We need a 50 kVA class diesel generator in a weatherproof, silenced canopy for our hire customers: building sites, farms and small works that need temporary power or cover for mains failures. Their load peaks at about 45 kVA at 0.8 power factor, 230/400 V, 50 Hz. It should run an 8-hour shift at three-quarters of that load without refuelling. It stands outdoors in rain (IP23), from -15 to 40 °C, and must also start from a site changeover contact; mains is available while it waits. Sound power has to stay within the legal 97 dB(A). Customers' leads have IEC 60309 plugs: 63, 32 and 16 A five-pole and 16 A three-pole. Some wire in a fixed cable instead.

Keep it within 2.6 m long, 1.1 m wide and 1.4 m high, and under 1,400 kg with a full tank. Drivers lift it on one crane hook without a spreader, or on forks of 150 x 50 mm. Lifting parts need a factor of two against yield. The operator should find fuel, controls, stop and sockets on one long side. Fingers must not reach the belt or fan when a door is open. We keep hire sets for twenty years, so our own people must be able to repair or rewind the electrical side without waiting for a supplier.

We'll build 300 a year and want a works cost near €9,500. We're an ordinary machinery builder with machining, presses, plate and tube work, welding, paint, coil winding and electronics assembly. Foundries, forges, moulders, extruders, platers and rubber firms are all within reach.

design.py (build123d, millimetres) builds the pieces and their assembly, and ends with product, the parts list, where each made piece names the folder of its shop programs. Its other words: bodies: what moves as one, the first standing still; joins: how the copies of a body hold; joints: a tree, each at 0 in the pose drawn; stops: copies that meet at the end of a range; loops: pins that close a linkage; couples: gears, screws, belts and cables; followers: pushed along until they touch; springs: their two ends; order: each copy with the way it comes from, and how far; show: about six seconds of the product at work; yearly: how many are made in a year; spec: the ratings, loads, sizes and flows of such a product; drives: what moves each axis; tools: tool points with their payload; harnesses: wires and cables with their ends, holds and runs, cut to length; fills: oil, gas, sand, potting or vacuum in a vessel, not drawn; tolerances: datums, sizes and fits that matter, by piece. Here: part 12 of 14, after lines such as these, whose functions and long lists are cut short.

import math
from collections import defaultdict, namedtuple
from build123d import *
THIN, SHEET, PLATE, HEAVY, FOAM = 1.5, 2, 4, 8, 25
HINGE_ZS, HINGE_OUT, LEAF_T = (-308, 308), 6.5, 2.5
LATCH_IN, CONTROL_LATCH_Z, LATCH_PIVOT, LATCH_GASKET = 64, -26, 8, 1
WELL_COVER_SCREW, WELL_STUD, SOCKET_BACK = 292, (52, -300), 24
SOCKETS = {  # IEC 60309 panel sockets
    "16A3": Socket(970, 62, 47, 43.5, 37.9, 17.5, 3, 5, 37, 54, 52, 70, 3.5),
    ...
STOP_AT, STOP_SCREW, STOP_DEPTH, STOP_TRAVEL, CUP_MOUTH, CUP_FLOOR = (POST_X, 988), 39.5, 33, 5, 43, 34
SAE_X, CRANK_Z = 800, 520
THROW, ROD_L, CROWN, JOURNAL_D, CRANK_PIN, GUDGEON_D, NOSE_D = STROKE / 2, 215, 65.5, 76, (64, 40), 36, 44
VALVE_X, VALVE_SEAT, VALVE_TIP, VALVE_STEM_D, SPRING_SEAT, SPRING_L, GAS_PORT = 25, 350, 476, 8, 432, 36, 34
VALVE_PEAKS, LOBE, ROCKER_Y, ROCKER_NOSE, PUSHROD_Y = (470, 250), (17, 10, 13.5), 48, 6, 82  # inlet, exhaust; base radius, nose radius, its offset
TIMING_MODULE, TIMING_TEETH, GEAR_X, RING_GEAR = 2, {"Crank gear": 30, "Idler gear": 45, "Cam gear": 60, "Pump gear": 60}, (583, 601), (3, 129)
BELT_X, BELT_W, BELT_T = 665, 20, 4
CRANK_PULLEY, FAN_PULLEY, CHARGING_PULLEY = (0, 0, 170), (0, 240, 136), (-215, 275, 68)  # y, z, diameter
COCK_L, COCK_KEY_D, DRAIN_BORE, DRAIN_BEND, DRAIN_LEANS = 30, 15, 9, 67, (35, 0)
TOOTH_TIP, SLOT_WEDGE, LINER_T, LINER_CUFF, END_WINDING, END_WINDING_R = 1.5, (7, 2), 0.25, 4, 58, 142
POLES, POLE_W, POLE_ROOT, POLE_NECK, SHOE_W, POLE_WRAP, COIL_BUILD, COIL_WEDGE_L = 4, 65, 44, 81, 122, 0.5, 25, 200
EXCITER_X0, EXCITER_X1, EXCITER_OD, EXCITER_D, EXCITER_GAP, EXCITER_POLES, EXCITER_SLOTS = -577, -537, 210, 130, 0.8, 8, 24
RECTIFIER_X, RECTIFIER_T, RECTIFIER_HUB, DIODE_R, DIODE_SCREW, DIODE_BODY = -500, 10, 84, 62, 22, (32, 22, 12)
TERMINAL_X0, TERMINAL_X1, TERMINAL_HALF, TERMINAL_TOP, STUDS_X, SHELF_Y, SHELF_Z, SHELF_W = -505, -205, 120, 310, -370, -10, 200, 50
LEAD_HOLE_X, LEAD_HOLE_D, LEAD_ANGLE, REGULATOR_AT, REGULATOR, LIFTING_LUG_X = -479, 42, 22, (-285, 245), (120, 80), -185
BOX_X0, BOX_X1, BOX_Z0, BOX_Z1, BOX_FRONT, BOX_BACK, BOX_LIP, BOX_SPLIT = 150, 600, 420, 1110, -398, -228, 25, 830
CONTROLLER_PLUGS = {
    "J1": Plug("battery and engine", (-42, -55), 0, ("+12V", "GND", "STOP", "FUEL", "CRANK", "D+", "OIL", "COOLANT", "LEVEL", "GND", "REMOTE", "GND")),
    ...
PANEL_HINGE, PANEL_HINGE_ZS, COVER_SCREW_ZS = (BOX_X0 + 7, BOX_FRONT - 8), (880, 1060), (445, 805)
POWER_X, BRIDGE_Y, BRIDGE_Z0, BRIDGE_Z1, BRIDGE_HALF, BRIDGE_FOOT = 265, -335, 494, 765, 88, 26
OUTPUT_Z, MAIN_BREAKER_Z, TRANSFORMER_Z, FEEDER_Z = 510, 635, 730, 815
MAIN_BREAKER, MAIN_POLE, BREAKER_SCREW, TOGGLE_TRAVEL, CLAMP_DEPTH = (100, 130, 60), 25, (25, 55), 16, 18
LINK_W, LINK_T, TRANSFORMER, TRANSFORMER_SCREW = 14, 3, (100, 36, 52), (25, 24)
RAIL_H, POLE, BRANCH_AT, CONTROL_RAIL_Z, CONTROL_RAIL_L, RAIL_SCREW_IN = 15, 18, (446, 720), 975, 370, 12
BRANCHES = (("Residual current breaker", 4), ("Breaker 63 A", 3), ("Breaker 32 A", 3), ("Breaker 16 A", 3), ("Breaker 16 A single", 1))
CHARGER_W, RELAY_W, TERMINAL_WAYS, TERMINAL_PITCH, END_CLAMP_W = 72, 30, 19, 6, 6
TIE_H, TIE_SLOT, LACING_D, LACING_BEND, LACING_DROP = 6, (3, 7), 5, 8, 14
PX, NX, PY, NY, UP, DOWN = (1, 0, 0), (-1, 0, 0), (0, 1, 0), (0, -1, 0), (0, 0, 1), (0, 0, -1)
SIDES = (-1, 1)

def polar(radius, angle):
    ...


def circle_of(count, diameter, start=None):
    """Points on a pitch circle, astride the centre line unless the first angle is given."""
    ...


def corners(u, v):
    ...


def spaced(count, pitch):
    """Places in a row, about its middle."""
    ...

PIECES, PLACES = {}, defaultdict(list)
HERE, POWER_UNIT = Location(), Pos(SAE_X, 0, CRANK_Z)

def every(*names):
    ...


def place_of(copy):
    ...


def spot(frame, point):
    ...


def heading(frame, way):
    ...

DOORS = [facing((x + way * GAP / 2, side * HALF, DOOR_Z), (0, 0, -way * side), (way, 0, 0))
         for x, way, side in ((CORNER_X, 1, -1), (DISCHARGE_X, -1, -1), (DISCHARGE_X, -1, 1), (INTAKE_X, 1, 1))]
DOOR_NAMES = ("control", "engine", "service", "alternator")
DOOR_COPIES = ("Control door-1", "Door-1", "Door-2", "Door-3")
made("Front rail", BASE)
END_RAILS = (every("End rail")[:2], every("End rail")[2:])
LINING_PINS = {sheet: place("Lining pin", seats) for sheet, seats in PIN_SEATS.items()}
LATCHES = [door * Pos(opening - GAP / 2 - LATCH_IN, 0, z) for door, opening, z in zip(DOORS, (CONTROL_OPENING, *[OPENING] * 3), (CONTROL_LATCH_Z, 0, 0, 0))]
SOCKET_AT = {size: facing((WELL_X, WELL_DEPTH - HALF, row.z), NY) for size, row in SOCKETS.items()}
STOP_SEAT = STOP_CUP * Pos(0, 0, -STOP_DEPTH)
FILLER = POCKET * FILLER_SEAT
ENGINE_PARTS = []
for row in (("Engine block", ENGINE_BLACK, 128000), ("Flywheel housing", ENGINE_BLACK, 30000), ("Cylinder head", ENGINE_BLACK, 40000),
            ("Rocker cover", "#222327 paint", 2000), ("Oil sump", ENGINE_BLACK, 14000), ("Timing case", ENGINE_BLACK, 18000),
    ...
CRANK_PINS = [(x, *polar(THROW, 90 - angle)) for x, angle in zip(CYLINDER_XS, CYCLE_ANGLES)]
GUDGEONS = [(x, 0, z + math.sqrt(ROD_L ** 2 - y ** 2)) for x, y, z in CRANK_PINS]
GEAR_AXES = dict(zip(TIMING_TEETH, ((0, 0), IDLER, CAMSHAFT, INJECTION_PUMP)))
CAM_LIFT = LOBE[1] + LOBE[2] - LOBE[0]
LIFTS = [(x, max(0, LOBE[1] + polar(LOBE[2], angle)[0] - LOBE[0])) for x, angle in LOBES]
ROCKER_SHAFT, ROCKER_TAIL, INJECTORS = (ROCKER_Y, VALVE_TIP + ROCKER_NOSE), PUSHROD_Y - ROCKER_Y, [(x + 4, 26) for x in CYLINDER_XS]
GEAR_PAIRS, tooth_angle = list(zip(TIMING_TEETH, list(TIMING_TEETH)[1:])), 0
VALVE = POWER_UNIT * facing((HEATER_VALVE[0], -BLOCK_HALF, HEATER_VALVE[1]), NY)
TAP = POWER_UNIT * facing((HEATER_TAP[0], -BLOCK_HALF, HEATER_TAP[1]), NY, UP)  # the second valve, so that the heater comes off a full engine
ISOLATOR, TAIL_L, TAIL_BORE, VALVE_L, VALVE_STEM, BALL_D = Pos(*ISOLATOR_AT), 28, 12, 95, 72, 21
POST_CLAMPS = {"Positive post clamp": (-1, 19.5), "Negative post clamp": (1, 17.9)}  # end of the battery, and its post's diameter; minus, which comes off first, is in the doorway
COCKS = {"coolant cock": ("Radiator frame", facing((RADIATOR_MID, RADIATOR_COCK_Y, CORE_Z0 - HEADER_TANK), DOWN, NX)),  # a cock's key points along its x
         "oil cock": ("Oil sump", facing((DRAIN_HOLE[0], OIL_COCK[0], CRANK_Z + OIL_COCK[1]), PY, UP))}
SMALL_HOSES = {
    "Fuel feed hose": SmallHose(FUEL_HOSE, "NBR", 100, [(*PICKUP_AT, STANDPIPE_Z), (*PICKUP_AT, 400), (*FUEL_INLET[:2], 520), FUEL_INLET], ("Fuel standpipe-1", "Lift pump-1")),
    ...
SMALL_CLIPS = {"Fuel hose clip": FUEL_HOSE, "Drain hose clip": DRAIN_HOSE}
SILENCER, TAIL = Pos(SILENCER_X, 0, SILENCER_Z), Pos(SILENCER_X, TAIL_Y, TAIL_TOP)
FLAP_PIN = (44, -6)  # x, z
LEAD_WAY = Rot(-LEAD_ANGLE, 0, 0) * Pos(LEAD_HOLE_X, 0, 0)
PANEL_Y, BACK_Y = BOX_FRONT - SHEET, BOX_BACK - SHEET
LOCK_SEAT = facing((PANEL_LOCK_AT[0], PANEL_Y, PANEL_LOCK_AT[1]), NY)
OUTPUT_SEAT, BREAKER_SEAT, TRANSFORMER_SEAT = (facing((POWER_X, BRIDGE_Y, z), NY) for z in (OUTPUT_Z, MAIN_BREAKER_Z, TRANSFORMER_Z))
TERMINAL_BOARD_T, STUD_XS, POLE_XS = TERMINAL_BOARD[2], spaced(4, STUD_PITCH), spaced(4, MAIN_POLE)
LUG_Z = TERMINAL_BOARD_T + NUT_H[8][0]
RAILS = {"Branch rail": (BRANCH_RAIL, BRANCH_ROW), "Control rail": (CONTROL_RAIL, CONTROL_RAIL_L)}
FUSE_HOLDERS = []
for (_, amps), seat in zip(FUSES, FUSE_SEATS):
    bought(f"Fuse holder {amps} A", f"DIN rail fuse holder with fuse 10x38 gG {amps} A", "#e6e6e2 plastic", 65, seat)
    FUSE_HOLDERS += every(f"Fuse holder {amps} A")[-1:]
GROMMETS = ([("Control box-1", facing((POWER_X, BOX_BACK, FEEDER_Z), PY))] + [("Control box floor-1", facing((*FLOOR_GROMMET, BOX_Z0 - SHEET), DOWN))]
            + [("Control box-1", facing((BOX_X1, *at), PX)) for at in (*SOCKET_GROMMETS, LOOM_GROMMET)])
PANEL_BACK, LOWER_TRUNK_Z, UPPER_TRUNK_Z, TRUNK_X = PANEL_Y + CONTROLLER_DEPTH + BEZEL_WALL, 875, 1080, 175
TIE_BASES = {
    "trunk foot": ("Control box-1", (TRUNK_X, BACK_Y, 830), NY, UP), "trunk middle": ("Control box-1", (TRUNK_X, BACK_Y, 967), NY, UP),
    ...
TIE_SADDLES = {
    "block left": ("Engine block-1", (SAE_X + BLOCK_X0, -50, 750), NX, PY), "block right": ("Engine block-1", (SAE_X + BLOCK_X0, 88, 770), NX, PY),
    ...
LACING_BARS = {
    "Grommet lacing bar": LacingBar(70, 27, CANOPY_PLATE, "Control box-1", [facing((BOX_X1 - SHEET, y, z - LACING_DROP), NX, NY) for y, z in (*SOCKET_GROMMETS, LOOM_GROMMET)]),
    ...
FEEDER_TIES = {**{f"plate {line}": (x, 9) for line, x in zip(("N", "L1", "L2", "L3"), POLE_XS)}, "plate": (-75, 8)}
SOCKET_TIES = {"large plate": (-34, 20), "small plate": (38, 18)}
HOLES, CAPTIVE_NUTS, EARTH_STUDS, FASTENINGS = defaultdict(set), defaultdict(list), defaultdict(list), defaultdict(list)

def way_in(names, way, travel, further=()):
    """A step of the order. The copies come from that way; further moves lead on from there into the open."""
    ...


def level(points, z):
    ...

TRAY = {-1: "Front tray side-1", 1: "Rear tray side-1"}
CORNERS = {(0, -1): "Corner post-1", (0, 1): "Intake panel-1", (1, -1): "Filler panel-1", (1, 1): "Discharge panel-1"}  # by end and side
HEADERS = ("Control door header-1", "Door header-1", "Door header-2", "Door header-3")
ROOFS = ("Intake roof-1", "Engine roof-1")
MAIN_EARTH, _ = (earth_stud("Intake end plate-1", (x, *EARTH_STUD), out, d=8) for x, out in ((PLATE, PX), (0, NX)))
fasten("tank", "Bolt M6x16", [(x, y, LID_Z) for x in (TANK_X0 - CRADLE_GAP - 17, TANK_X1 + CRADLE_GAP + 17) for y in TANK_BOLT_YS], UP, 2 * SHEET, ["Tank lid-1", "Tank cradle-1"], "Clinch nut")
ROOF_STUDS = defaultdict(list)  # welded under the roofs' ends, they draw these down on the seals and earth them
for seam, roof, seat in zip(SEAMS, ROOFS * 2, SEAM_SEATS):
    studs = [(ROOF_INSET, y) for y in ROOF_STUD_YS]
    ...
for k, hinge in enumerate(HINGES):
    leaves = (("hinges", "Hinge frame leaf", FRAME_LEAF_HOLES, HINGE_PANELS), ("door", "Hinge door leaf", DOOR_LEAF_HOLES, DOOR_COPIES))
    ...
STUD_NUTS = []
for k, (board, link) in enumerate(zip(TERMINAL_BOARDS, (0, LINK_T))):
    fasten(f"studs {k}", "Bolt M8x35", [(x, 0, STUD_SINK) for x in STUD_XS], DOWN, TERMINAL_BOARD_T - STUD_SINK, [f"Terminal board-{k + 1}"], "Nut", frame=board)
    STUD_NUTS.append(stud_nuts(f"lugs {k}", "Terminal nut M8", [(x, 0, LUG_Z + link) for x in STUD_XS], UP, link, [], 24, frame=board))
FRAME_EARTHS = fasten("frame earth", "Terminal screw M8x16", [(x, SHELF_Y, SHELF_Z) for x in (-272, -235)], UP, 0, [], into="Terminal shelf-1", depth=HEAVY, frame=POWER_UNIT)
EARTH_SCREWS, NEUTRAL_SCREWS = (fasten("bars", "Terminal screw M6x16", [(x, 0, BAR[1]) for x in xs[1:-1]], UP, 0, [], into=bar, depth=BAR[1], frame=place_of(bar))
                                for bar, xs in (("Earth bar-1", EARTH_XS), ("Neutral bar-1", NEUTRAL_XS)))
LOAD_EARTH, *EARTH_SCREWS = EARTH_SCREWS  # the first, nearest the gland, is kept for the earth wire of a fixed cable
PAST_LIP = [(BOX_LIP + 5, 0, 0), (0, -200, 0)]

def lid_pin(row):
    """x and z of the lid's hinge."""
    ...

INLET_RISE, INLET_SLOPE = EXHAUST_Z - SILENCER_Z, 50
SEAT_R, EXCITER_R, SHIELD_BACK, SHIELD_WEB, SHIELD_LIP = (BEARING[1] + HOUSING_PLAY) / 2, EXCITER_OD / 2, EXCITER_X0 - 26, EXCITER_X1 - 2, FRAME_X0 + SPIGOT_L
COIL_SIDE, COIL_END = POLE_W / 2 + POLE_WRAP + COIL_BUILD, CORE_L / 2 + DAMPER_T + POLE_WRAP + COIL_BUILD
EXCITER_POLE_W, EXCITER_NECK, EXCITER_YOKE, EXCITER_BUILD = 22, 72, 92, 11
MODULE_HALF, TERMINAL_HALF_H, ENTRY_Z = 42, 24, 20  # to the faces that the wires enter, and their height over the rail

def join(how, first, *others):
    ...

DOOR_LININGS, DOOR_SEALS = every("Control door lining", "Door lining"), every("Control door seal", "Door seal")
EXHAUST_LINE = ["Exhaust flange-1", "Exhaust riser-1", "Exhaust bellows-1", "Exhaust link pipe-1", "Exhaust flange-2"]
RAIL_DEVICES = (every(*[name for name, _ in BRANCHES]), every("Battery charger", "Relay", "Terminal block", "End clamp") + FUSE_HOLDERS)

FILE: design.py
for sheet, steps in CAPTIVE_NUTS.items():
    for step in steps:
        join("press" if step["put"][0].startswith("Clinch") else "weld", sheet, *step["put"])
for sheet, steps in EARTH_STUDS.items():
    join("weld", sheet, *[step["put"][0] for step in steps[::2]])
for sheet, studs in ROOF_STUDS.items():
    join("weld", sheet, *studs)
# Coated pieces that are left bare at their earth studs, and under the lugs of earth straps
EARTH_POINTS = {copy.rpartition("-")[0] for copy in (*EARTH_STUDS, *ROOF_STUDS, *CORNERS.values(), *every("Cross bearer", "Socket panel", "Control box", "Control panel"))}

# ======================================================================================================================
# Order of assembly
# ======================================================================================================================
GROUPS = {}

def put(what, way=None, travel=60, *further):
    """A step for all copies of a piece, for one copy, or for a list of copies."""
    names = list(what) if not isinstance(what, str) else every(what) if what in PIECES else [what]
    return [way_in(names, way, travel, further) if way else {"put": names}]


def singly(steps):
    return [{**step, "put": [copy]} for step in steps for copy in step["put"]]


def formed(what, how):
    return [{**put(what)[0], "in_place": how}]


def screws(*steps):
    return [step for name in steps for step in FASTENINGS[name]]


def group(name, steps, *way):
    """Builds steps aside, then puts them in as one."""
    GROUPS[name] = [copy for step in steps for entry in step.get("put", []) for copy in GROUPS.get(entry[1:], [entry])]
    return [step for step in steps if "group" in step] + [{"group": name, "steps": [step for step in steps if "group" not in step]}] + put("@" + name, *way)


def with_nuts(copy, way, travel=60, more=(), last=()):
    """A sheet that gets its captive nuts and earth studs first."""
    return group(copy.lower(), put(copy) + list(more) + CAPTIVE_NUTS[copy] + EARTH_STUDS[copy] + list(last), way, travel)


def hung(steps, hinge, angle):
    """The last step drops a door, open by the angle, onto upright pins, and shuts it."""
    return [*steps[:-1], {**steps[-1], "turn": {"at": (*hinge, 0), "axis": DOWN, "angle": angle}}]


def both_sides(names, travel=60):
    """The first half of the copies from the control side, the others from the far side."""
    return put(names[:len(names) // 2], NY, travel) + put(names[len(names) // 2:], PY, travel)


def grommets(*walls):
    return [way_in([copy], heading(seat, UP), 10) for copy, (wall, seat) in zip(every("Grommet"), GROMMETS) if wall in every(*walls)]


def tie_mounts(*walls, further=()):
    return [way_in([copy], out, 10, further) for copy, (wall, _, out, _) in zip(every("Tie base", "Tie saddle"), (TIE_BASES | TIE_SADDLES).values()) if wall in every(*walls)]


BASE_STEPS = (
    put("Front rail") + put("Fork tube", PY) + with_nuts("Tank cradle-1", PY) + put(every("Intake floor", "Radiator floor"), UP) + put("Rear rail", PY)
    + put("Drain elbow-1", PY) + put("Drain elbow-2", NY)
    + with_nuts(TRAY[-1], UP) + put("Post backing plate-1", PY, 80) + put(["Cross bearer-1", "Tray stop plate-1"] + every("Tray gusset")[:2], PY, 80)
    + with_nuts("Cross bearer-2", PY, 80) + with_nuts("Cross bearer-3", PY, 80)
    + with_nuts(TRAY[1], PY, 80, put("Post backing plate-2", NY, 80) + put(["Tray stop plate-2"] + every("Tray gusset")[2:], NY, 80))
    + with_nuts("Cross plate-1", UP, 160) + with_nuts("Intake end plate-1", NX, 80) + put("Radiator end plate", PX, 80) + with_nuts("End ledge-1", UP) + with_nuts("End ledge-2", UP)
    + put(every("Bumper")[:2], NX, 120) + put(every("Bumper")[2:], PX, 120) + both_sides(every("Tow ring"), 80) + both_sides(every("Plate rib", "Channel rib"), 80)
    + put(every("Control door sill", "Door sill", "Box stand"), UP, 160) + screws("bearer earth") + put("Cable entry grommet", NX, 10) + put("Tank pad", UP, 260)
    + group("tank", put("Tank shell") + put("Tank baffle", UP, 220) + both_sides(every("Tank front side", "Tank rear side")) + put("Tank draw-off pipe", UP, 240)
            + group("tank lid", put("Tank lid") + group("tank neck", put("Tank neck") + put("Tank neck spout", UP), UP), UP) + put("Tank boss-5", PY)
            + put(every("Battery tray") + every("Tank boss")[:4], UP) + put("Hold-down block", UP)
            + put(every("Sealing ring")[:4], UP) + put(every("Fuel level sender", "Fuel standpipe", "Vent standpipe"), UP, 230), UP, 260)
    + screws("tank") + put("Sealing ring-5", PY, 80) + put("Drain nipple", PY, 80) + put(every("Drain plug")[::2], PY, 20) + put("Drain plug-2", NY, 20)
    + put("Vibration mount", UP) + screws("mounts"))
POLE_STEPS = (
    put("Rotor core") + put("Damper plate-1", NX) + put("Damper plate-2", PX) + put("Damper bar", PX, 270)
    + put(every("Pole collar")[:POLES], PX, 140) + put(every("Pole collar")[POLES:], NX, 140) + formed("Pole wrap", "wound") + formed("Field coil", "wound")
    + put(every("Coil support bar", "Coil wedge"), PX, 320))
ROTOR_STEPS = (
    put("Rotor shaft") + group("poles", POLE_STEPS, NX, 470) + put("Shaft key", UP, 15) + put("Rotor fan", PX, 140) + put("Coupling hub", PX, 80)
    + put("Coupling disc-1", PX) + put("Coupling disc-2", PX) + put("Disc clamp ring", PX) + screws("hub")
    + group("rectifier", put("Rectifier carrier") + put(every("Rotating rectifier", "Balance weight"), NX) + screws("rectifier"), NX, 150) + screws("carrier")
    + group("exciter rotor", put("Exciter rotor core") + put("Exciter slot liner", PX) + formed("Exciter rotor winding", "wound"), NX, 120)
    + put(every("Bearing inner ring", "Bearing outer ring"), NX, 35) + put("Circlip", NX, 10))
STATOR_STEPS = put("Stator core") + put("Slot liner", PX, 260) + formed("Stator winding", "wound") + put("Slot wedge", PX, 320)
ALTERNATOR_STEPS = (
    put("Stator frame") + put("Shield ring", NX) + put("Adaptor ring", PX) + put("Alternator saddle", DOWN) + put("Alternator foot", DOWN)
    + put(every("Alternator lifting lug", "Terminal box end"), UP) + with_nuts("Terminal box front-1", NY, more=put("Alternator lacing bar", PY))
    + put("Terminal shelf", PY, 260) + with_nuts("Terminal box back-1", PY)
    + put("Lead bush", heading(LEAD_WAY, UP), 15, (0, 0, 170)) + group("stator", STATOR_STEPS, PX, 400) + [way_in([pin], heading(place_of(pin), UP), 20) for pin in every("Core pin")]
    + put("Adaptor", PX) + singly(screws("adaptor")) + group("rotor", ROTOR_STEPS, PX, 650)
    + group("shield", put("End shield") + put("Bearing O-ring", NX, 30)
            + group("exciter stator", singly(put("Exciter stator core", PX)) + formed("Exciter pole wrap", "wound") + formed("Exciter field coil", "wound"), PX, 80)
            + screws("exciter"), NX, 120)
    + singly(screws("end shield"))
    + put(every("Bearing cap", "Inlet screen"), NX, 90) + screws("bearing cap", "inlet screen")
    + group("regulator", put("Regulator case") + put("Regulator board", NY, 20), NY, 30, (0, 0, 130))
    + screws("regulator") + tie_mounts("Terminal box back", further=[(0, -30, 0), (0, 0, 120)])
    + group("stator terminals", put("Terminal board-1") + screws("studs 0"), UP, 50) + screws("terminal board 0", "lugs 0", "frame earth") + put("Feeder grommet", NY, 10))
POWER_STEPS = (
    put(every(*ENGINE_PARTS)) + formed("Fan belt", "wound") + formed("Air hose clip", "opened")
    + put("Oil pressure sender", PY, 15) + put("Coolant temperature sender", NY, 15)
    + tie_mounts("Engine block", "Oil filter") + screws("saddles", "engine earths", "Starter motor", "Charging alternator")
    + [step for k, s in enumerate(SIDES) for step in group(f"engine foot {k}", put(f"Engine foot-{k + 1}") + put(every("Engine foot gusset")[2 * k:2 * k + 2], (0, s, 0)), (0, s, 0))]
    + screws("engine feet") + put("Elbow stay", DOWN, 240) + screws("elbow stay")
    + put("Loom stay", NY, 200) + screws("loom stays") + group("loom rail", put("Loom rail") + put("Feed fuse holder", DOWN) + screws("feed fuse"), NY)
    + screws("loom rail") + put(every("Heater valve", "Heater valve ball", "Heater valve lever"), NY, 20)
    + group("alternator", ALTERNATOR_STEPS, NX, 100) + singly(screws("housing", "flywheel")) + put("Outlet screen-1", PY) + put("Outlet screen-2", NY) + screws("outlet screens"))
SERVICE_STEPS = (
    put(every("Top hose", "Bottom hose"), PX, 40) + formed(every("Hose clip")[:4], "opened")
    + group("radiator", put(every("Radiator frame", "Radiator core")) + with_nuts("Fan shroud-1", NX, more=put("Shroud apron", DOWN)) + screws("shroud"), PX, 200)
    + with_nuts("Front radiator leg-1", NY) + with_nuts("Rear radiator leg-1", PY) + screws("radiator legs", "radiator")
    + with_nuts("Front fan guard-1", NY, 300, put("Front belt guard", NX))
    + group("rear guard", put("Rear fan guard") + put("Rear belt guard", NX) + CAPTIVE_NUTS["Rear fan guard-1"], PY, 20, (0, 200, 145)) + screws("fan guards") + put("Guard strap", UP) + screws("guard strap")
    + put("Charging alternator guard", NY) + screws("charging guard") + put("Battery", UP, 27, (0, -40, 0), (0, 0, 20), (0, -250, 0))
    + [step for k, s in enumerate(SIDES)
       for step in group(f"hold-down {k}", put(f"Battery hold-down-{k + 1}") + put(f"Battery pad-{k + 1}", DOWN), UP, 60, (s * 20, 0, 0), (0, -250, 0))]
    + singly(screws("battery")) + put(every(*POST_CLAMPS), UP, 20) + screws("posts")
    + group("heater", put("Heater bracket") + put("Heater bracket gusset", PY) + put("Heater hose grommet", PX, 10) + put(every("Coolant heater", "Heater element"), PX)
            + put(every("Battery isolator", "Battery isolator key"), UP) + screws("heater", "Battery isolator"), UP, 50)
    + screws("heater bracket") + put("Post boot", UP, 32, (0, -150, 0)) + formed(every("Heater flow hose", "Heater return hose"), "threaded") + formed("Heater hose clip", "opened")
    + put(["Drain cock-1", "Drain cock key-1"], DOWN, 15) + put(["Drain cock-2", "Drain cock key-2"], PY, 15)
    + formed(every(*SMALL_HOSES)[:-1], "threaded") + put("Hose holder", PX, 25, (0, 70, 0)) + formed(every(*SMALL_CLIPS)[:-2], "opened")
    + put("Exhaust gasket-1", UP, 30)
    + group("exhaust", put(EXHAUST_LINE[0]) + put(EXHAUST_LINE[1], UP)
            + [step for copy in (*EXHAUST_LINE[2:-1], "Bellows lagging", "Link pipe lagging") for step in put(copy, PX, 480)]
            + with_nuts("Pipe collar-1", PX, 120) + put(EXHAUST_LINE[-1], PX), UP, 30, (0, -20, 0), (0, 0, 200))
    + screws("exhaust") + formed("Exhaust lagging", "wound") + formed("Lagging band", "opened")
    + group("bulkhead", put("Bulkhead") + put("Radiator seal", NX) + put("Bulkhead seal", PX) + put("Filler hose grommet", NX, 10), PX, 150)
    + screws("bulkhead", "radiator stays", "pipe collar"))
PANEL_STEPS = (
    put("Control panel") + put("Panel hinge socket", NY) + put(every("Panel lock", "Panel lock barrel"), NY) + put("Control switch", NY)
    + group("controller", put("Controller bezel") + put("Controller keypad", PY, 20) + group("display", put("Controller board") + put("Display", NY), PY, 20) + screws("controller board"), NY, 20)
    + put("Controller back", PY) + screws("controller", "panel earth") + tie_mounts("Controller back"))
BOX_STEPS = (
    put("Control box") + with_nuts("Control box top-1", UP) + put("Control box floor", DOWN) + put("Panel hinge pin", NY) + CAPTIVE_NUTS["Control box-1"]
    + put("Grommet lacing bar", NX, BOX_LIP + 5, (0, -200, 0)) + put("Feeder tie plate", NY, 180) + EARTH_STUDS["Control box floor-1"]
    + grommets("Control box", "Control box floor") + tie_mounts("Control box", "Control box floor", further=PAST_LIP) + screws("box earth") + put("Load cable gland", DOWN) + put("Gland nut", UP, 12, (0, -80, 0))
    + with_nuts("Breaker bridge-1", NY, 180) + with_nuts("Rail bracket-1", NY, 180) + put("Standoff insulator", NY, 180) + screws("bridge", "insulators")
    + put(every(*RAILS, "Earth bar", "Neutral bar"), NY, 180) + screws("rails", "bars") + group("output terminals", put("Terminal board-2") + screws("studs 1"), NY, 180) + screws("terminal board 1")
    + put(every("Inner link", "Outer link"), NY) + put(every("Main breaker", "Main breaker toggle"), UP, CLAMP_DEPTH, (0, -80, 0)) + put("Current transformer", NY, 80)
    + screws("main breaker", "lugs 1") + singly(put([copy for devices in RAIL_DEVICES for copy in devices], NY, 180)) + put("Comb busbar", UP, 14, (0, -80, 0))
    + hung(group("control panel", PANEL_STEPS, UP, 22, (0, -60, 0)), PANEL_HINGE, 60) + screws("panel cam"))
CANOPY_STEPS = (
    group("lifting frame", put("Lifting beam") + put(every("Lifting eye", "Beam ledge"), UP, 110) + with_nuts("Stop button post-1", DOWN) + put("Centre post", DOWN)
          + put("Post foot", DOWN) + put("Breather bracket", NY) + put("Tank breather", UP) + screws("breather"), UP, 950)
    + screws("lifting frame") + formed("Tank vent hose", "threaded") + formed(every(*SMALL_CLIPS)[-2:], "opened")
    + with_nuts("Corner post-1", UP, 100, screws("Corner post-1"), put("Gable ledge-1", UP)) + with_nuts("Socket panel-1", NY)
    + with_nuts("Intake panel-1", PY, 200, screws("Intake panel-1")
                + group("side duct", put("Side intake duct") + put("Side louvre", PY), NY) + put("Side duct lining", UP, 650), put("Gable ledge-2", UP))
    + with_nuts("Filler panel-1", NY, 100, with_nuts("Bulkhead angle-1", PY) + screws("Filler panel-1")
                + put("Filler panel lining", PY) + put(LINING_PINS["Filler panel-1"], PY), put("Gable ledge-3", UP))
    + group("silencer bearer", put("Silencer bearer") + both_sides(every("Bearer end plate")) + put("Saddle pad", UP), PY)
    + with_nuts("Discharge panel-1", PY, 100, with_nuts("Bulkhead angle-2", NY) + put("Discharge panel lining", NY) + put(LINING_PINS["Discharge panel-1"], NY), put("Gable ledge-4", UP))
    + screws("panels", "bulkhead sides", "silencer bearer")
    + with_nuts(HEADERS[0], NY, 130, put("Control box stay", PY))
    + [step for header_copy, way in zip(HEADERS[1:], (NY, PY, PY)) for step in with_nuts(header_copy, way)] + screws("headers", "box stays")
    + put(END_RAILS[0], NX) + screws("end rails 0") + put(END_RAILS[1], PX) + screws("end rails 1")
    + group("silencer", put("Silencer shell")
            + [step for k, way in ((1, NY), (2, PY)) for step in group(f"baffle {k}", put(f"Silencer baffle-{k}") + put(f"Silencer transfer tube-{k}", way, 140), way, 360)]
            + put("Silencer inlet pipe", heading(Rot(0, INLET_SLOPE, 0), NX), 90) + put("Exhaust flange-3", NX) + put("Silencer blind end", NY)
            + put("Silencer outlet end", PY) + put("Tail pipe", PY, 80) + put("Silencer saddle", DOWN) + put(every("Rain cap collar", "Rain cap flap"), UP), UP, 320)
    + put("Exhaust gasket-2", UP, 110) + screws("silencer", "exhaust joint")
    + group("filler", put("Filler pocket") + put("Filler neck", heading(FILLER, UP)) + screws("filler neck") + put("Fuel cap", heading(FILLER, UP), 20), NY, 130) + screws("filler pocket")
    + formed("Filler hose", "threaded") + formed(every("Hose clip")[4:], "opened")
    + group("socket well", put("Socket well") + CAPTIVE_NUTS["Socket well-1"] + put("Socket well end-1", DOWN) + put("Socket well end-2", UP) + put("Socket frame", NY) + put("Socket tie plate", PY)
            + put("Socket gland plate", NX)
            + EARTH_STUDS["Socket well-1"] + [step for size in SOCKETS for step in put(every(f"Socket {size}", f"Socket lid {size}", f"Socket ring {size}"), NY, 160)] + screws("sockets"), NY, 160)
    + screws("socket well") + put("Socket grommet", NX, 10) + tie_mounts("Socket well", "Socket well end")
    + group("emergency stop", put("Stop button cup") + put(every("Emergency stop body", "Emergency stop button"), NY) + put("Stop contact block", PY, 20), NY, 100) + screws("stop cup")
    + put("Rating plate", NY) + screws("rating plate"))
DOOR_STEPS = (group("terminal lid", put("Terminal box lid") + put("Terminal box gasket", DOWN), UP) + screws("terminal lid")
              + group("socket cover", put("Socket cover") + CAPTIVE_NUTS["Socket cover-1"], PY, SOCKET_BACK - 1, (24, 0, 0), (0, 0, 800))
              + screws("socket cover") + with_nuts("Breaker cover-1", NY, 100) + screws("breaker cover") + both_sides(DOOR_SEALS))
for k, at in enumerate(DOORS):
    outside, inside = heading(at, NY), heading(at, PY)
    DOOR_STEPS += group(
        f"{DOOR_NAMES[k]} door",
        put(DOOR_COPIES[k]) + CAPTIVE_NUTS[DOOR_COPIES[k]] + EARTH_STUDS[DOOR_COPIES[k]]
        + [step for n in (1, 2) for step in put([f"Hinge {leaf} leaf-{2 * k + n}" for leaf in ("door", "frame")], outside)]
        + put([f"Latch {part}-{k + 1}" for part in ("pan", "gasket", "lock cap", "spindle", "handle")], outside) + screws(f"door {k}")
        + (put("Window tape", inside) + put("Window", inside)) * (k == 0) + put(DOOR_LININGS[k], inside), outside) + screws(f"hinges {k}", f"cam {k}")
CLOSING_STEPS = (
    put("Roof seal", UP) + group("intake roof", put("Intake roof") + put(["Roof bow-1"] + ROOF_STUDS[ROOFS[0]], DOWN) + put("Intake roof lining", DOWN), UP, 110)
    + group("engine roof", put("Engine roof") + put(ROOF_STUDS[ROOFS[1]], DOWN) + put("Engine roof lining", DOWN) + put(LINING_PINS["Engine roof-1"], DOWN)
            + put("Coolant hatch", UP, 10), UP, 110)
    + screws("roofs")
    + group("intake end", put("Intake end panel") + put(every("End panel lug")[:4], PX) + group("end duct", put("End intake duct") + put("End louvre", NX), PX)
            + put("End duct lining", UP, 410) + put("Intake end lining", PX), NX, 150)
    + group("radiator end", put("Radiator end panel") + put(every("End panel lug")[4:], NX) + put("Radiator end lining", NX) + put(LINING_PINS["Radiator end panel-1"], NX), PX)
    + screws("end panels")
    + put(every("Blanking plug")[:4], NX, 10) + put(every("Blanking plug")[4:], PX, 10))
ORDER = (BASE_STEPS + group("power unit", POWER_STEPS, UP, 700) + screws("power unit") + SERVICE_STEPS
         + group("control box", BOX_STEPS, UP, 400) + screws("control box") + CANOPY_STEPS + DOOR_STEPS + CLOSING_STEPS)

# ======================================================================================================================
# Bodies and joints
# ======================================================================================================================
BODIES, JOINTS = {"frame": []}, []  # the power unit floats on its rubber mounts, and is counted with the frame


def joint(name, on, moving, frame, at, axis, span=None, kind="hinge", **words):
    BODIES[name] = moving
    JOINTS.append({"name": name, "type": kind, "on": on, "moves": name, "at": spot(frame, at), "axis": heading(frame, axis), **({"range": span} if span else {}), **words})


def less(names, *pieces):
    return [copy for copy in names if copy not in every(*pieces)]


def fitted(step):
    return [copy for entry in FASTENINGS[step] for copy in entry["put"]]


joint("crank", "frame", every("Crankshaft", "Crank gear") + ["Gear key-1"] + less(GROUPS["rotor"], "Bearing outer ring") + fitted("flywheel"), POWER_UNIT, (0, 0, 0), NX)
joint("fan", "frame", every("Fan pulley", "Cooling fan"), POWER_UNIT, (BELT_X, *FAN_PULLEY[:2]), NX)
joint("charging pulley", "frame", every("Charging pulley"), POWER_UNIT, (BELT_X, *CHARGING_PULLEY[:2]), NX)
COUPLES = [{"follows": name, "drive": "crank", "between": [pulley, "Crankshaft-1"], "belt": "Fan belt-1"} for name, pulley in (("fan", "Fan pulley-1"), ("charging pulley", "Charging pulley-1"))]
LOOPS, FOLLOWERS, SPRINGS, GEAR_JOINTS = [], [], [], dict(zip(TIMING_TEETH, ("crank", "idler", "camshaft", "pump shaft")))
for driver, driven in GEAR_PAIRS:
    joint(GEAR_JOINTS[driven], "frame", every(driven) + ["Camshaft-1", "Gear key-2"] * (driven == "Cam gear"), POWER_UNIT, (GEAR_X[0], *GEAR_AXES[driven]), NX)
    COUPLES.append({"follows": GEAR_JOINTS[driven], "drive": GEAR_JOINTS[driver], "ratio": -TIMING_TEETH[driver] / TIMING_TEETH[driven], "between": every(driven, driver)})
for k, (pin, gudgeon) in enumerate(zip(CRANK_PINS, GUDGEONS), 1):
    joint(f"rod {k}", "crank", [f"Connecting rod-{k}"], POWER_UNIT, pin, NX)
    joint(f"piston {k}", "frame", [f"Piston-{k}", f"Gudgeon pin-{k}"], POWER_UNIT, gudgeon, UP, [ROD_L + s * THROW - gudgeon[2] for s in SIDES], "slide")
    LOOPS.append({"between": [f"rod {k}", f"piston {k}"], "at": spot(POWER_UNIT, gudgeon), "axis": NX})
VALVE_TRAIN = (("pushrod", UP, 1, "slide"), ("rocker", PX, math.degrees(1 / ROCKER_TAIL), "hinge"), ("valve", DOWN, ROCKER_Y / ROCKER_TAIL, "slide"))  # with its travel for 1 mm of the cam
for k, (x, lift) in enumerate(LIFTS, 1):
    train = ["Camshaft-1", f"Pushrod-{k}", f"Rocker-{k}", f"Engine valve-{k}"]
    for (name, axis, rate, kind), copy, leader in zip(VALVE_TRAIN, train[1:], train):
        joint(f"{name} {k}", "frame", [copy], place_of(copy), (0, 0, SPRING_SEAT * (name == "valve")), axis, [-lift * rate, (CAM_LIFT - lift) * rate], kind)
        FOLLOWERS.append({"joint": f"{name} {k}", "between": [copy, leader], "toward": -1})
    seat = spot(POWER_UNIT, (x, 0, SPRING_SEAT))
    (spring,) = [copy for copy in every("Valve spring", "Open valve spring") if spot(place_of(copy), (0, 0, 0)) == seat]
    SPRINGS.append({"copy": spring, "from": ["frame", seat], "to": [f"valve {k}", spot(place_of(train[-1]), (0, 0, SPRING_SEAT + SPRING_L))]})
for k, name in enumerate(DOOR_NAMES):
    latch_pan, spindle, handle = (f"Latch {part}-{k + 1}" for part in ("pan", "spindle", "handle"))
    joint(f"{name} door", "frame", less(GROUPS[f"{name} door"], "Hinge frame leaf", "Latch spindle", "Latch handle"), DOORS[k], (0, -HINGE_OUT, 0), DOWN, [0, 177 if k else 180],
          after={f"{name} handle": 90, f"{name} latch": 90}, holds_by="hand")  # until the raised handle meets the wall; the control door swings past the corner
    joint(f"{name} latch", f"{name} door", [spindle] + fitted(f"cam {k}"), LATCHES[k], (0, 0, 0), PY, [0, 90], after={f"{name} handle": 90}, holds_by=[latch_pan, spindle])
    joint(f"{name} handle", f"{name} latch", [handle], LATCHES[k], (0, LATCH_PIVOT, 0), UP, [0, 90], holds_by=[spindle, handle])
joint("control panel", "frame", less(GROUPS["control panel"], "Panel lock barrel"), HERE, (*PANEL_HINGE, BOX_SPLIT), DOWN, [0, 115],
      after={"control handle": 90, "control latch": 90, "control door": 180, "panel lock": 90}, holds_by="hand", lifts_off=True)
joint("panel lock", "control panel", every("Panel lock barrel") + fitted("panel cam"), LOCK_SEAT, (0, 0, 0), UP, [0, 90], holds_by=every("Panel lock", "Panel lock barrel"))
for (size, row), swing in zip(SOCKETS.items(), (118, 107, 103, 104)):  # to the side of the well
    joint(f"lid {size}", "frame", every(f"Socket lid {size}", f"Socket ring {size}"), SOCKET_AT[size], (lid_pin(row)[0], 0, lid_pin(row)[1]), NY, [0, swing],
          holds_by=every(f"Socket {size}", f"Socket lid {size}"))  # its own spring shuts it, and the ring turns to lock it
joint("emergency stop", "frame", every("Emergency stop button"), STOP_SEAT, (0, 0, 0), DOWN, [0, STOP_TRAVEL], "slide", holds_by=every("Emergency stop body", "Emergency stop button"))
joint("main breaker", "frame", every("Main breaker toggle"), BREAKER_SEAT, (0, 0, MAIN_BREAKER[2]), PY, [0, TOGGLE_TRAVEL], "slide", holds_by=every("Main breaker", "Main breaker toggle"))
joint("battery isolator", "frame", every("Battery isolator key"), ISOLATOR, (0, 0, 0), DOWN, [0, 90], holds_by=every("Battery isolator", "Battery isolator key"))
HEATER_VALVES = {"heater flow valve": VALVE, "heater return valve": TAP}
for k, (name, seat) in enumerate(HEATER_VALVES.items(), 1):
    joint(name, "frame", [f"Heater valve ball-{k}", f"Heater valve lever-{k}"], seat, (0, 0, VALVE_STEM), NY, [0, 90], holds_by=[f"Heater valve-{k}", f"Heater valve ball-{k}"])
for k, (name, (_, seat)) in enumerate(COCKS.items(), 1):
    joint(name, "frame", [f"Drain cock key-{k}"], seat, (0, 0, COCK_L / 2), PX, [0, 90], holds_by=[f"Drain cock-{k}", f"Drain cock key-{k}"])
joint("fuel cap", "frame", every("Fuel cap"), FILLER, (0, 0, 16), UP, [0, 1440], "screw", pitch=3, comes_out=True)
joint("rain flap", "frame", every("Rain cap flap"), TAIL, (FLAP_PIN[0], 0, FLAP_PIN[1]), PY, [0, 80], holds_by="load")

# ======================================================================================================================
# Wiring. A run names its ends and holds in turn, with the free length and the points that it is led by between them.
# ======================================================================================================================
HARNESSES, LINE_AMPS, CHARGING_AMPS = [], 72, 65
LINES, EARTH = {"N": "blue", "L1": "brown", "L2": "black", "L3": "grey"}, "green-yellow"
PHASES = list(LINES)[1:]
TIES = dict(zip(TIE_BASES | TIE_SADDLES, every("Tie base", "Tie saddle")))


def harness(name, after, ends, holds, runs, wires=(), cables=()):
    HARNESSES.append({"name": name, "after": after, "ends": ends, "holds": holds, "runs": runs, "wires": wires, "cables": cables})


def wire_end(copy, by, out, pins, frame=None):
    """Where wires end on a copy. The way out and the pins' places are in the copy's own frame, unless another is given."""
    frame = frame or place_of(copy)
    middle = [sum(values) / len(pins) for values in zip(*pins.values())]
    return {"on": copy, "by": by, "at": spot(frame, middle), "out": heading(frame, out), "pins": {str(pin): spot(frame, at) for pin, at in pins.items()}}


def clamps(copy, y, xs, z=ENTRY_Z - 2.5):
    """Screw clamps in the upper or the lower face of a device."""
    return wire_end(copy, "ferrule", PY if y > 0 else NY, {pin: (x, y, z) for pin, x in dict(xs).items()})


def ways(side, first, last):
    return clamps("Terminal block-1", side * TERMINAL_HALF_H, list(enumerate(spaced(TERMINAL_WAYS, TERMINAL_PITCH), 1))[first - 1:last])


def ring_lug(copy, out):
    """A ring terminal under a nut or a screw's head."""
    size = copy.rpartition("-")[0].split()[-1].split("x")[0]
    return {"on": copy, "by": f"ring {size}", "at": spot(place_of(copy), (0, 0, 0)), "out": out, "row": heading(place_of(copy), UP)}


def sealed_plug(copy, at, out):
    return {"on": copy, "by": "Superseal 2", "at": spot(place_of(copy), at), "out": heading(place_of(copy), out), "row": PX, "keyed": "label"}


def breakout(at, along):
    return {"at": at, "along": along}


def tied(bundles):
    """Ties on the mounts of these names, round bundles of these diameters."""
    return {name: {"tie": TIES[name], **breakout(spot(place_of(TIES[name]), (0, 0, TIE_H + d / 2)), heading(place_of(TIES[name]), PX))} for name, d in bundles.items()}


def laced(bar, x, d):
    """A tie round a bundle of diameter d, where it crosses a lacing bar."""
    at = (x, (d + LACING_D) / 2, LACING_BARS[bar.rpartition("-")[0]].high)
    return {"tie": bar, **breakout(spot(place_of(bar), at), heading(place_of(bar), UP))}


def on_plate(*names):
    """Ties through the slots of the tie plates."""
    return {name: {"tie": plate, **breakout(spot(place_of(plate), (x, 0, d / 2)), heading(place_of(plate), PY))}
            for plate, bundles in (("Feeder tie plate-1", FEEDER_TIES), ("Socket tie plate-1", SOCKET_TIES)) for name, (x, d) in bundles.items() if name in names}


def covered(cover, *via):
    return {"via": via, "cover": cover}


def single(name, after, net, wire, amps, start, finish, *way, holds=None):
    harness(name, after, {"a": start, "b": finish}, holds or {}, [["a", *way, "b"]], [[net, "a.1", "b.1", wire, amps]])


def line_wires(start, finish, size, amps=LINE_AMPS, lines=LINES):
    """A wire for each line, whose name stands for {} in its ends. With an even load the neutral carries nothing."""
    return [[line, start.format(line), finish.format(line), f"{size} {LINES[line]}", amps * (line != "N" or len(lines) == 2)] for line in lines]


# ---- Rotor: the exciter's three phases to the rectifier, and from there through the four poles in series
FIELD_AMPS, FIELD_WIRE, FIELD_COILS, LEAD_Y, LEAD_Z = 18, "2.5 mm2 silicone", every("Field coil"), 28, 72
DIODE_SIDE, DIODE_TAG = DIODE_BODY[1] / 2, (PLATE + DIODE_BODY[2]) / 2


def field_lead(coil, s):
    return wire_end(coil, "lead", NX, {1: (-COIL_END, s * LEAD_Y, LEAD_Z)})


harness("Exciter output", "@exciter rotor",
        {"winding": wire_end("Exciter rotor winding-1", "lead", PX, {phase: (EXCITER_X1 + 17, *polar(53.5, 42 + angle)) for phase, angle in zip("UVW", spaced(3, 4))}),
         "rectifier": wire_end("Rotating rectifier-1", "solder", PY, {phase: (x, DIODE_SIDE, DIODE_TAG) for phase, x in zip("UVW", spaced(3, 5))})},
        {}, [["winding", 47, "rectifier"]], [[f"EXCITER {phase}", f"winding.{phase}", f"rectifier.{phase}", "1.5 mm2 silicone white", 15] for phase in "UVW"])
for name, colour, coil, s, x, way in (("Field plus", "red", FIELD_COILS[0], -1, 10, [33]), ("Field minus", "black", FIELD_COILS[1], 1, -10, [80, spot(POWER_UNIT, (-506, -55, 38))])):
    single(name, "@rectifier", name.upper(), f"{FIELD_WIRE} {colour}", FIELD_AMPS, wire_end("Rotating rectifier-1", "solder", NY, {1: (x, -DIODE_SIDE, DIODE_TAG)}), field_lead(coil, s), *way)
for k in range(1, POLES):
    single(f"Pole link {k}", "Coil wedge-1", f"POLE LINK {k}", f"{FIELD_WIRE} white", FIELD_AMPS, field_lead(FIELD_COILS[k], -1), field_lead(FIELD_COILS[(k + 1) % POLES], 1), 85)

# ---- Stator: four leads to the terminal board; the tap of the first phase feeds the regulator, and that the exciter's poles
LEADS_X, EXCITER_COILS = -476, every("Exciter field coil")
LEADS = POWER_UNIT * LEAD_WAY * Pos(LEADS_X - LEAD_HOLE_X, 0, 0)


def exciter_lead(coil, s):
    return wire_end(coil, "lead", UP, {1: (28, s * 8, EXCITER_YOKE - 4)})


for k in range(1, EXCITER_POLES):
    single(f"Exciter link {k}", EXCITER_COILS[-1], f"EXCITER LINK {k}", "0.75 mm2 silicone white", 3, exciter_lead(EXCITER_COILS[k - 1], -1), exciter_lead(EXCITER_COILS[k], 1), 75)

harness("Stator leads", STUD_NUTS[0][-1],
        {"winding": wire_end("Stator winding-1", "lead", UP, dict(zip(LINES, level(corners(4, 4), END_WINDING_R))), LEADS), **{line: ring_lug(nut, PY) for line, nut in zip(LINES, STUD_NUTS[0])}},
        {"neck": breakout(spot(LEADS, (0, 0, 195)), heading(LEADS, UP)), **tied({"stator leads": 15})},
        [covered("white sleeve", "winding", 54, "neck"), ["neck", 130, (345, 80, 738), (SAE_X + STUDS_X + STUD_XS[0], 45, 745), "N"], ["neck", 92, "stator leads"]]
        + [["stator leads", long, line] for line, long in zip(PHASES, (130, 140, 165))],
        line_wires("winding.{}", "{}.1", "16 mm2 silicone"))
harness("Regulator leads", STUD_NUTS[0][-1],
        {"plug": {"board": "Regulator board-1", "ref": "J1", "out": NY}, "tap": wire_end("Stator winding-1", "lead", UP, {"TAP": (-17, 6, END_WINDING_R), "STAR": (-17, 9, END_WINDING_R)}, LEADS),
         "first pole": exciter_lead(EXCITER_COILS[0], 1), "last pole": exciter_lead(EXCITER_COILS[-1], -1)},
        {"lacing": {"by": "glue", "on": "End shield-1", "after": "@exciter stator", **breakout(spot(LEADS, (SHIELD_WEB + 2.5 - LEADS_X, 0, 120)), heading(LEADS, UP))},
         "neck": breakout(spot(LEADS, (-17, 4, 190)), heading(LEADS, UP))},
        [["first pole", 50, "lacing"], ["last pole", 51, "lacing"], ["lacing", 90, "neck"], ["tap", 50, "neck"], covered("white sleeve", "neck", 295, (325, 85, 785), (430, 45, 790), "plug")],
        [["TAP", "tap.TAP", "plug.1", "1 mm2 silicone brown", 3], ["STAR", "tap.STAR", "plug.3", "1 mm2 silicone blue", 3],
         ["F+", "plug.5", "first pole.1", "0.75 mm2 silicone red", 3], ["F-", "plug.7", "last pole.1", "0.75 mm2 silicone black", 3]])
EARTH_WIRE = f"16 mm2 flex {EARTH}"
single("Star point earth", FRAME_EARTHS[1], "N>PE", EARTH_WIRE, 0, ring_lug(STUD_NUTS[0][0], (-1, -1, 0)), ring_lug(FRAME_EARTHS[1], NY), 345, (345, -45, 740), (375, -75, 712), (545, -75, 712))

# ---- Feeder, through the current transformer into the main breaker; and from the output studs to the residual current breaker
CLAMP_Z, CLAMP_Y = LUG_Z + 3, BRIDGE_Y - RAIL_H - ENTRY_Z
harness("Feeder", "@control box",
        {**{f"stud {line}": ring_lug(nut, NY) for line, nut in zip(LINES, STUD_NUTS[0])}, "frame": ring_lug(FRAME_EARTHS[0], NY), "bar": ring_lug(EARTH_SCREWS[0], UP),
         **{f"pole {line}": clamps("Main breaker-1", MAIN_BREAKER[1] / 2, {1: x}, CLAMP_Z) for line, x in zip(LINES, POLE_XS)}},
        {"alternator": laced("Alternator lacing bar-1", 0, 23), "box": breakout((POWER_X, BACK_Y - 10, FEEDER_Z), NY), **tied({"box back": 7.3, "earth left": 7.3}),
         **on_plate(*[f"plate {line}" for line in LINES])},
        [[f"stud {line}", long, "alternator"] for line, long in zip(LINES, (110, 90, 90, 110))]
        + [["box", long, f"plate {line}", 122, (POWER_X + x, BRIDGE_Y - CLAMP_Z, 757), f"pole {line}"] for line, x, long in zip(LINES, POLE_XS, (94, 84, 84, 94))]
        + [["frame", 148, (490, -70, 750), "alternator"], covered("shrink", "alternator", 275, (390, -174, 778), (305, -174, 807), "box"),
           ["box", 275, (300, -275, 820), (380, -255, 775), "box back", 101, "earth left", 94, "bar"]],
        line_wires("stud {}.1", "pole {}.1", "25 mm2 flex") + [["PE", "frame.1", "bar.1", EARTH_WIRE]])
harness("Socket feed", "Comb busbar-1",
        {**{line: ring_lug(nut, DOWN) for line, nut in zip(LINES, STUD_NUTS[1])},
         **{f"pole {line}": clamps("Residual current breaker-1", -MODULE_HALF, {1: x}) for line, x in zip(LINES, spaced(4, POLE))}},
        {"foot": breakout((380, CLAMP_Y, 495), UP), "head": breakout((365, CLAMP_Y, 590), UP), **tied({"under studs": 16})},
        [["N", 145, "under studs"], ["L1", 125, "under studs"], ["under studs", 140, "foot"], ["L2", 146, (325, CLAMP_Y, 458), "foot"], ["L3", 94, (350, CLAMP_Y, 466), "foot"]]
        + [covered("ties", "foot", 100, "head")] + [["head", long, f"pole {line}"] for line, long in zip(LINES, (95, 88, 86, 88))],
        line_wires("{}.1", "pole {}.1", "25 mm2 flex"))
single("Neutral link", "Comb busbar-1", "SOCKETS N", "25 mm2 flex blue", 63, clamps("Residual current breaker-1", MODULE_HALF, {1: -1.5 * POLE}), ring_lug(NEUTRAL_SCREWS[0], UP),
       350, (345, -345, 805), (410, -295, 790), (436, -275, 700))


# ---- Sockets: each has its breaker, and its own screw on the neutral bar and on the earth bar
def socket_circuits(sizes):
    ends, wires = {}, []
    for size, wire in sizes.items():
        row, k = SOCKETS[size], len(SOCKETS) - list(SOCKETS).index(size)
        (breaker, poles), amps = BRANCHES[k], int(size[:2])
        contacts = dict(zip(["PE", *PHASES[:poles], "N"], level(circle_of(row.poles, row.circle, -90), -SOCKET_BACK)))
        ends |= {size: wire_end(f"Socket {size}-1", "ferrule", DOWN, {pin: (-x, y, z) for pin, (x, y, z) in contacts.items()}),
                 f"{size} breaker": clamps(f"{breaker}-1", -MODULE_HALF, zip(PHASES, spaced(poles, POLE))),
                 f"{size} neutral": ring_lug(NEUTRAL_SCREWS[k], UP if k > 1 else DOWN), f"{size} earth": ring_lug(EARTH_SCREWS[k + 1], UP)}
        wires += [[f"{size} {line}", f"{size} breaker.{line}", f"{size}.{line}", f"{wire} {LINES[line]}", amps] for line in PHASES[:poles]]
        wires += [["SOCKETS N", f"{size} neutral.1", f"{size}.N", f"{wire} blue", amps * (poles == 1)], ["PE", f"{size} earth.1", f"{size}.PE", f"{wire} {EARTH}"]]
    return {"ends": ends, "wires": wires}


harness("Large socket", "@socket well", holds={"mouth": laced("Grommet lacing bar-1", 0, 20), **on_plate("large plate")},
        **socket_circuits({"63A5": "16 mm2 silicone"}), runs=[
    covered("ties", "63A5", 92, "large plate"), covered("sleeve", "large plate", 149, "mouth"), ["mouth", 285, (450, -360, 545), "63A5 breaker"], ["mouth", 149, (490, -285, 535), "63A5 neutral"],
    ["mouth", 146, (500, -262, 520), "63A5 earth"]])
harness("Small sockets", "@socket well", holds={"mouth": laced("Grommet lacing bar-2", 0, 18), **on_plate("small plate"), "lower": breakout((752, -296, 658), UP),
                                                **tied({"well middle": 13.5, "well head": 8, "earth right": 9})},
        **socket_circuits({"32A5": "6 mm2 silicone", "16A5": "2.5 mm2 silicone", "16A3": "2.5 mm2 silicone"}), runs=[
    covered("ties", "lower", 62, "small plate"), covered("sleeve", "small plate", 148, "mouth"), covered("ties", "lower", 132, "well middle", 145, "well head"),
    ["lower", 88, (770, -292, 694), "32A5"], ["well middle", 145, (755, -298, 825), "16A5"], ["well head", 140, (755, -300, 963), "16A3"],
    ["mouth", 146, (500, -355, 625), "32A5 breaker"], ["mouth", 115, (535, -350, 625), "16A5 breaker"], ["mouth", 110, (550, -345, 626), "16A3 breaker"],
    ["mouth", 128, (500, -285, 635), "32A5 neutral"], ["mouth", 103, (520, -280, 628), "16A5 neutral"], ["mouth", 82, (535, -280, 624), "16A3 neutral"],
    ["mouth", 135, (540, -295, 590), (532, -260, 570), "earth right"], *[["earth right", long, f"{size} earth"] for size, long in (("32A5", 82), ("16A5", 72), ("16A3", 69))]])

# ---- Panel loom. Terminals 1-9: engine; 10-11: emergency stop; 12-13: remote start; 14-16: mains in; 17-19: heater.
FUSE_NAMES, SIGNAL, POWER = ("mains", *PHASES, "control", "engine"), "0.75 mm2 flex", "2.5 mm2 flex"
SENDER_WIRES = {"D+": "orange", "OIL": "white", "COOLANT": "violet", "LEVEL": "grey"}
PANEL_ENDS = {
    **{ref: {"board": "Controller board-1", "ref": ref, "out": PY} for ref in CONTROLLER_PLUGS}, "engine ways": ways(1, 1, 9), "other ways": ways(1, 10, 17),
    "switch": wire_end("Control switch-1", "spade 6.3", DOWN, {1: (0, -5, -20), 2: (0, 5, -20)}),
    "charger in": clamps("Battery charger-1", MODULE_HALF, {"L": 12, "N": 20}), "charger out": clamps("Battery charger-1", -MODULE_HALF, {"plus": 20, "minus": 28}),
    "transformer": wire_end("Current transformer-1", "ferrule", NX, {pin: (-TRANSFORMER[0] / 2, y, z) for pins, z in ((LINES, 32), (("COM", "CT1", "CT2", "CT3"), 20))
                                                                     for pin, y in zip(pins, spaced(4, 7))})}
for side, face, pins in ((1, "top", (30, 87)), (-1, "foot", (85, 86))):
    PANEL_ENDS |= {f"{name} fuse {face}": clamps(copy, side * MODULE_HALF, {1: 0}) for name, copy in zip(FUSE_NAMES, FUSE_HOLDERS)}
    PANEL_ENDS |= {f"{name} relay {face}": clamps(copy, side * MODULE_HALF, zip(pins, spaced(2, 12))) for name, copy in zip(("fuel", "crank"), every("Relay"))}
PANEL_HOLDS = {
    **tied({"trunk foot": 8, "trunk middle": 12, "upper left": 16, "upper right": 13, "lower left": 10, "lower right": 5, "over hinge": 14, "hinge": 14, "panel": 14, "panel end": 9,
            "panel corner": 5}), **on_plate("plate"),
    **{f"{side} {k + 1}": breakout((x, BACK_Y - 14, z), PX) for side, z, xs in (("upper", UPPER_TRUNK_Z, (255, 310, 365)), ("lower", LOWER_TRUNK_Z, (270, 320))) for k, x in enumerate(xs)}}
PANEL_DROPS = {
    "upper left": {"charger in": 90}, "upper 1": {"mains fuse top": 75, "L1 fuse top": 85, "L2 fuse top": 95}, "upper 2": {"L3 fuse top": 70, "control fuse top": 80, "engine fuse top": 95},
    "upper 3": {"fuel relay top": 75, "crank relay top": 95}, "upper right": {"engine ways": 105, "other ways": 140},
    "lower left": {"charger out": 75, "mains fuse foot": 85}, "lower 1": {"L1 fuse foot": 70, "L2 fuse foot": 80, "L3 fuse foot": 95}, "lower 2": {"control fuse foot": 70, "engine fuse foot": 85},
    "lower right": {"fuel relay foot": 80, "crank relay foot": 100}}
harness("Panel loom", "@control panel", PANEL_ENDS, PANEL_HOLDS, [
    covered("ties", "upper left", 40, "upper 1", 55, "upper 2", 55, "upper 3", 61, "upper right"),
    covered("ties", "upper left", 146, (TRUNK_X, -243, 1050), "trunk middle", 146, (TRUNK_X + 8, -243, 885), "lower left", 36, "lower 1", 50, "lower 2", 46, "lower right"),
    covered("ties", "trunk middle", 146, (TRUNK_X - 8, -243, 890), "trunk foot", 100, "plate", 105, (185, -352, 775), "transformer"),
    covered("spiral", "upper left", 74, "over hinge", 106, "hinge", 245, (185, -335, 895), (225, -350, 915), "panel"), covered("ties", "panel", 101, "panel end"),
    ["panel", 115, (312, -330, 925), "J1"], ["panel end", 90, (408, -345, 920), "J3"], ["panel end", 105, (425, -345, 972), "J2"], ["panel end", 52, "panel corner", 115, (490, -345, 955), "switch"],
    *[[hold, long, name] for hold, drops in PANEL_DROPS.items() for name, long in drops.items()]], [
    ["FUSED B+", "engine ways.1", "engine fuse top.1", f"{POWER} red", 6], ["FUSED B+", "engine fuse top.1", "control fuse top.1", f"{POWER} red", 5],
    ["FUSED B+", "charger out.plus", "control fuse top.1", f"{POWER} red", 5], ["GND", "charger out.minus", "engine ways.2", f"{POWER} black", 5],
    ["ENGINE+", "engine fuse foot.1", "crank relay top.30", f"{POWER} red", 5], ["ENGINE+", "crank relay top.30", "fuel relay top.30", f"{POWER} red", 5],
    ["PUMP", "fuel relay top.87", "engine ways.3", f"{POWER} brown", 5], ["START", "crank relay top.87", "engine ways.4", f"{POWER} blue"],
    ["CONTROL+", "control fuse foot.1", "switch.1", f"{SIGNAL} red", 0.5], ["+12V", "switch.2", "J1.1", f"{SIGNAL} red", 0.2], ["+12V", "switch.2", "other ways.10", f"{SIGNAL} red", 0.3],
    ["GND", "J1.2", "engine ways.2", f"{SIGNAL} black", 0.2], ["STOP", "other ways.11", "J1.3", f"{SIGNAL} orange", 0.3],
    ["FUEL", "J1.4", "fuel relay foot.86", f"{SIGNAL} brown", 0.15], ["CRANK", "J1.5", "crank relay foot.86", f"{SIGNAL} blue", 0.15],
    ["GND", "charger out.minus", "fuel relay foot.85", f"{SIGNAL} black", 0.3], ["GND", "fuel relay foot.85", "crank relay foot.85", f"{SIGNAL} black", 0.15],
    *[[net, f"engine ways.{way}", f"J1.{way + 1}", f"{SIGNAL} {colour}", 0.1 * (net == "D+")] for way, (net, colour) in enumerate([*SENDER_WIRES.items(), ("GND", "black")], 5)],
    ["REMOTE", "other ways.12", "J1.11", f"{SIGNAL} white"], ["GND", "other ways.13", "J1.12", f"{SIGNAL} black"],
    ["MAINS L", "other ways.14", "mains fuse top.1", "1.5 mm2 flex brown", 5], ["FUSED L", "mains fuse foot.1", "other ways.17", "1.5 mm2 flex brown", 4.4],
    ["FUSED L", "mains fuse foot.1", "charger in.L", "1.5 mm2 flex brown", 0.5], ["MAINS N", "other ways.15", "charger in.N", "1.5 mm2 flex blue", 0.5],
    *line_wires("transformer.{}", "{} fuse foot.1", "1.5 mm2 flex", 0, PHASES), ["N", "transformer.N", "J2.7", f"{SIGNAL} blue"],
    *[[f"V{k + 1}", f"{line} fuse top.1", f"J2.{2 * k + 1}", f"{SIGNAL} {LINES[line]}"] for k, line in enumerate(PHASES)],
    *[[f"CT{k}", f"transformer.CT{k}", f"J3.{k}", f"{SIGNAL} white", 0.72] for k in (1, 2, 3)], ["GND", "transformer.COM", "J3.4", f"{SIGNAL} black"]])
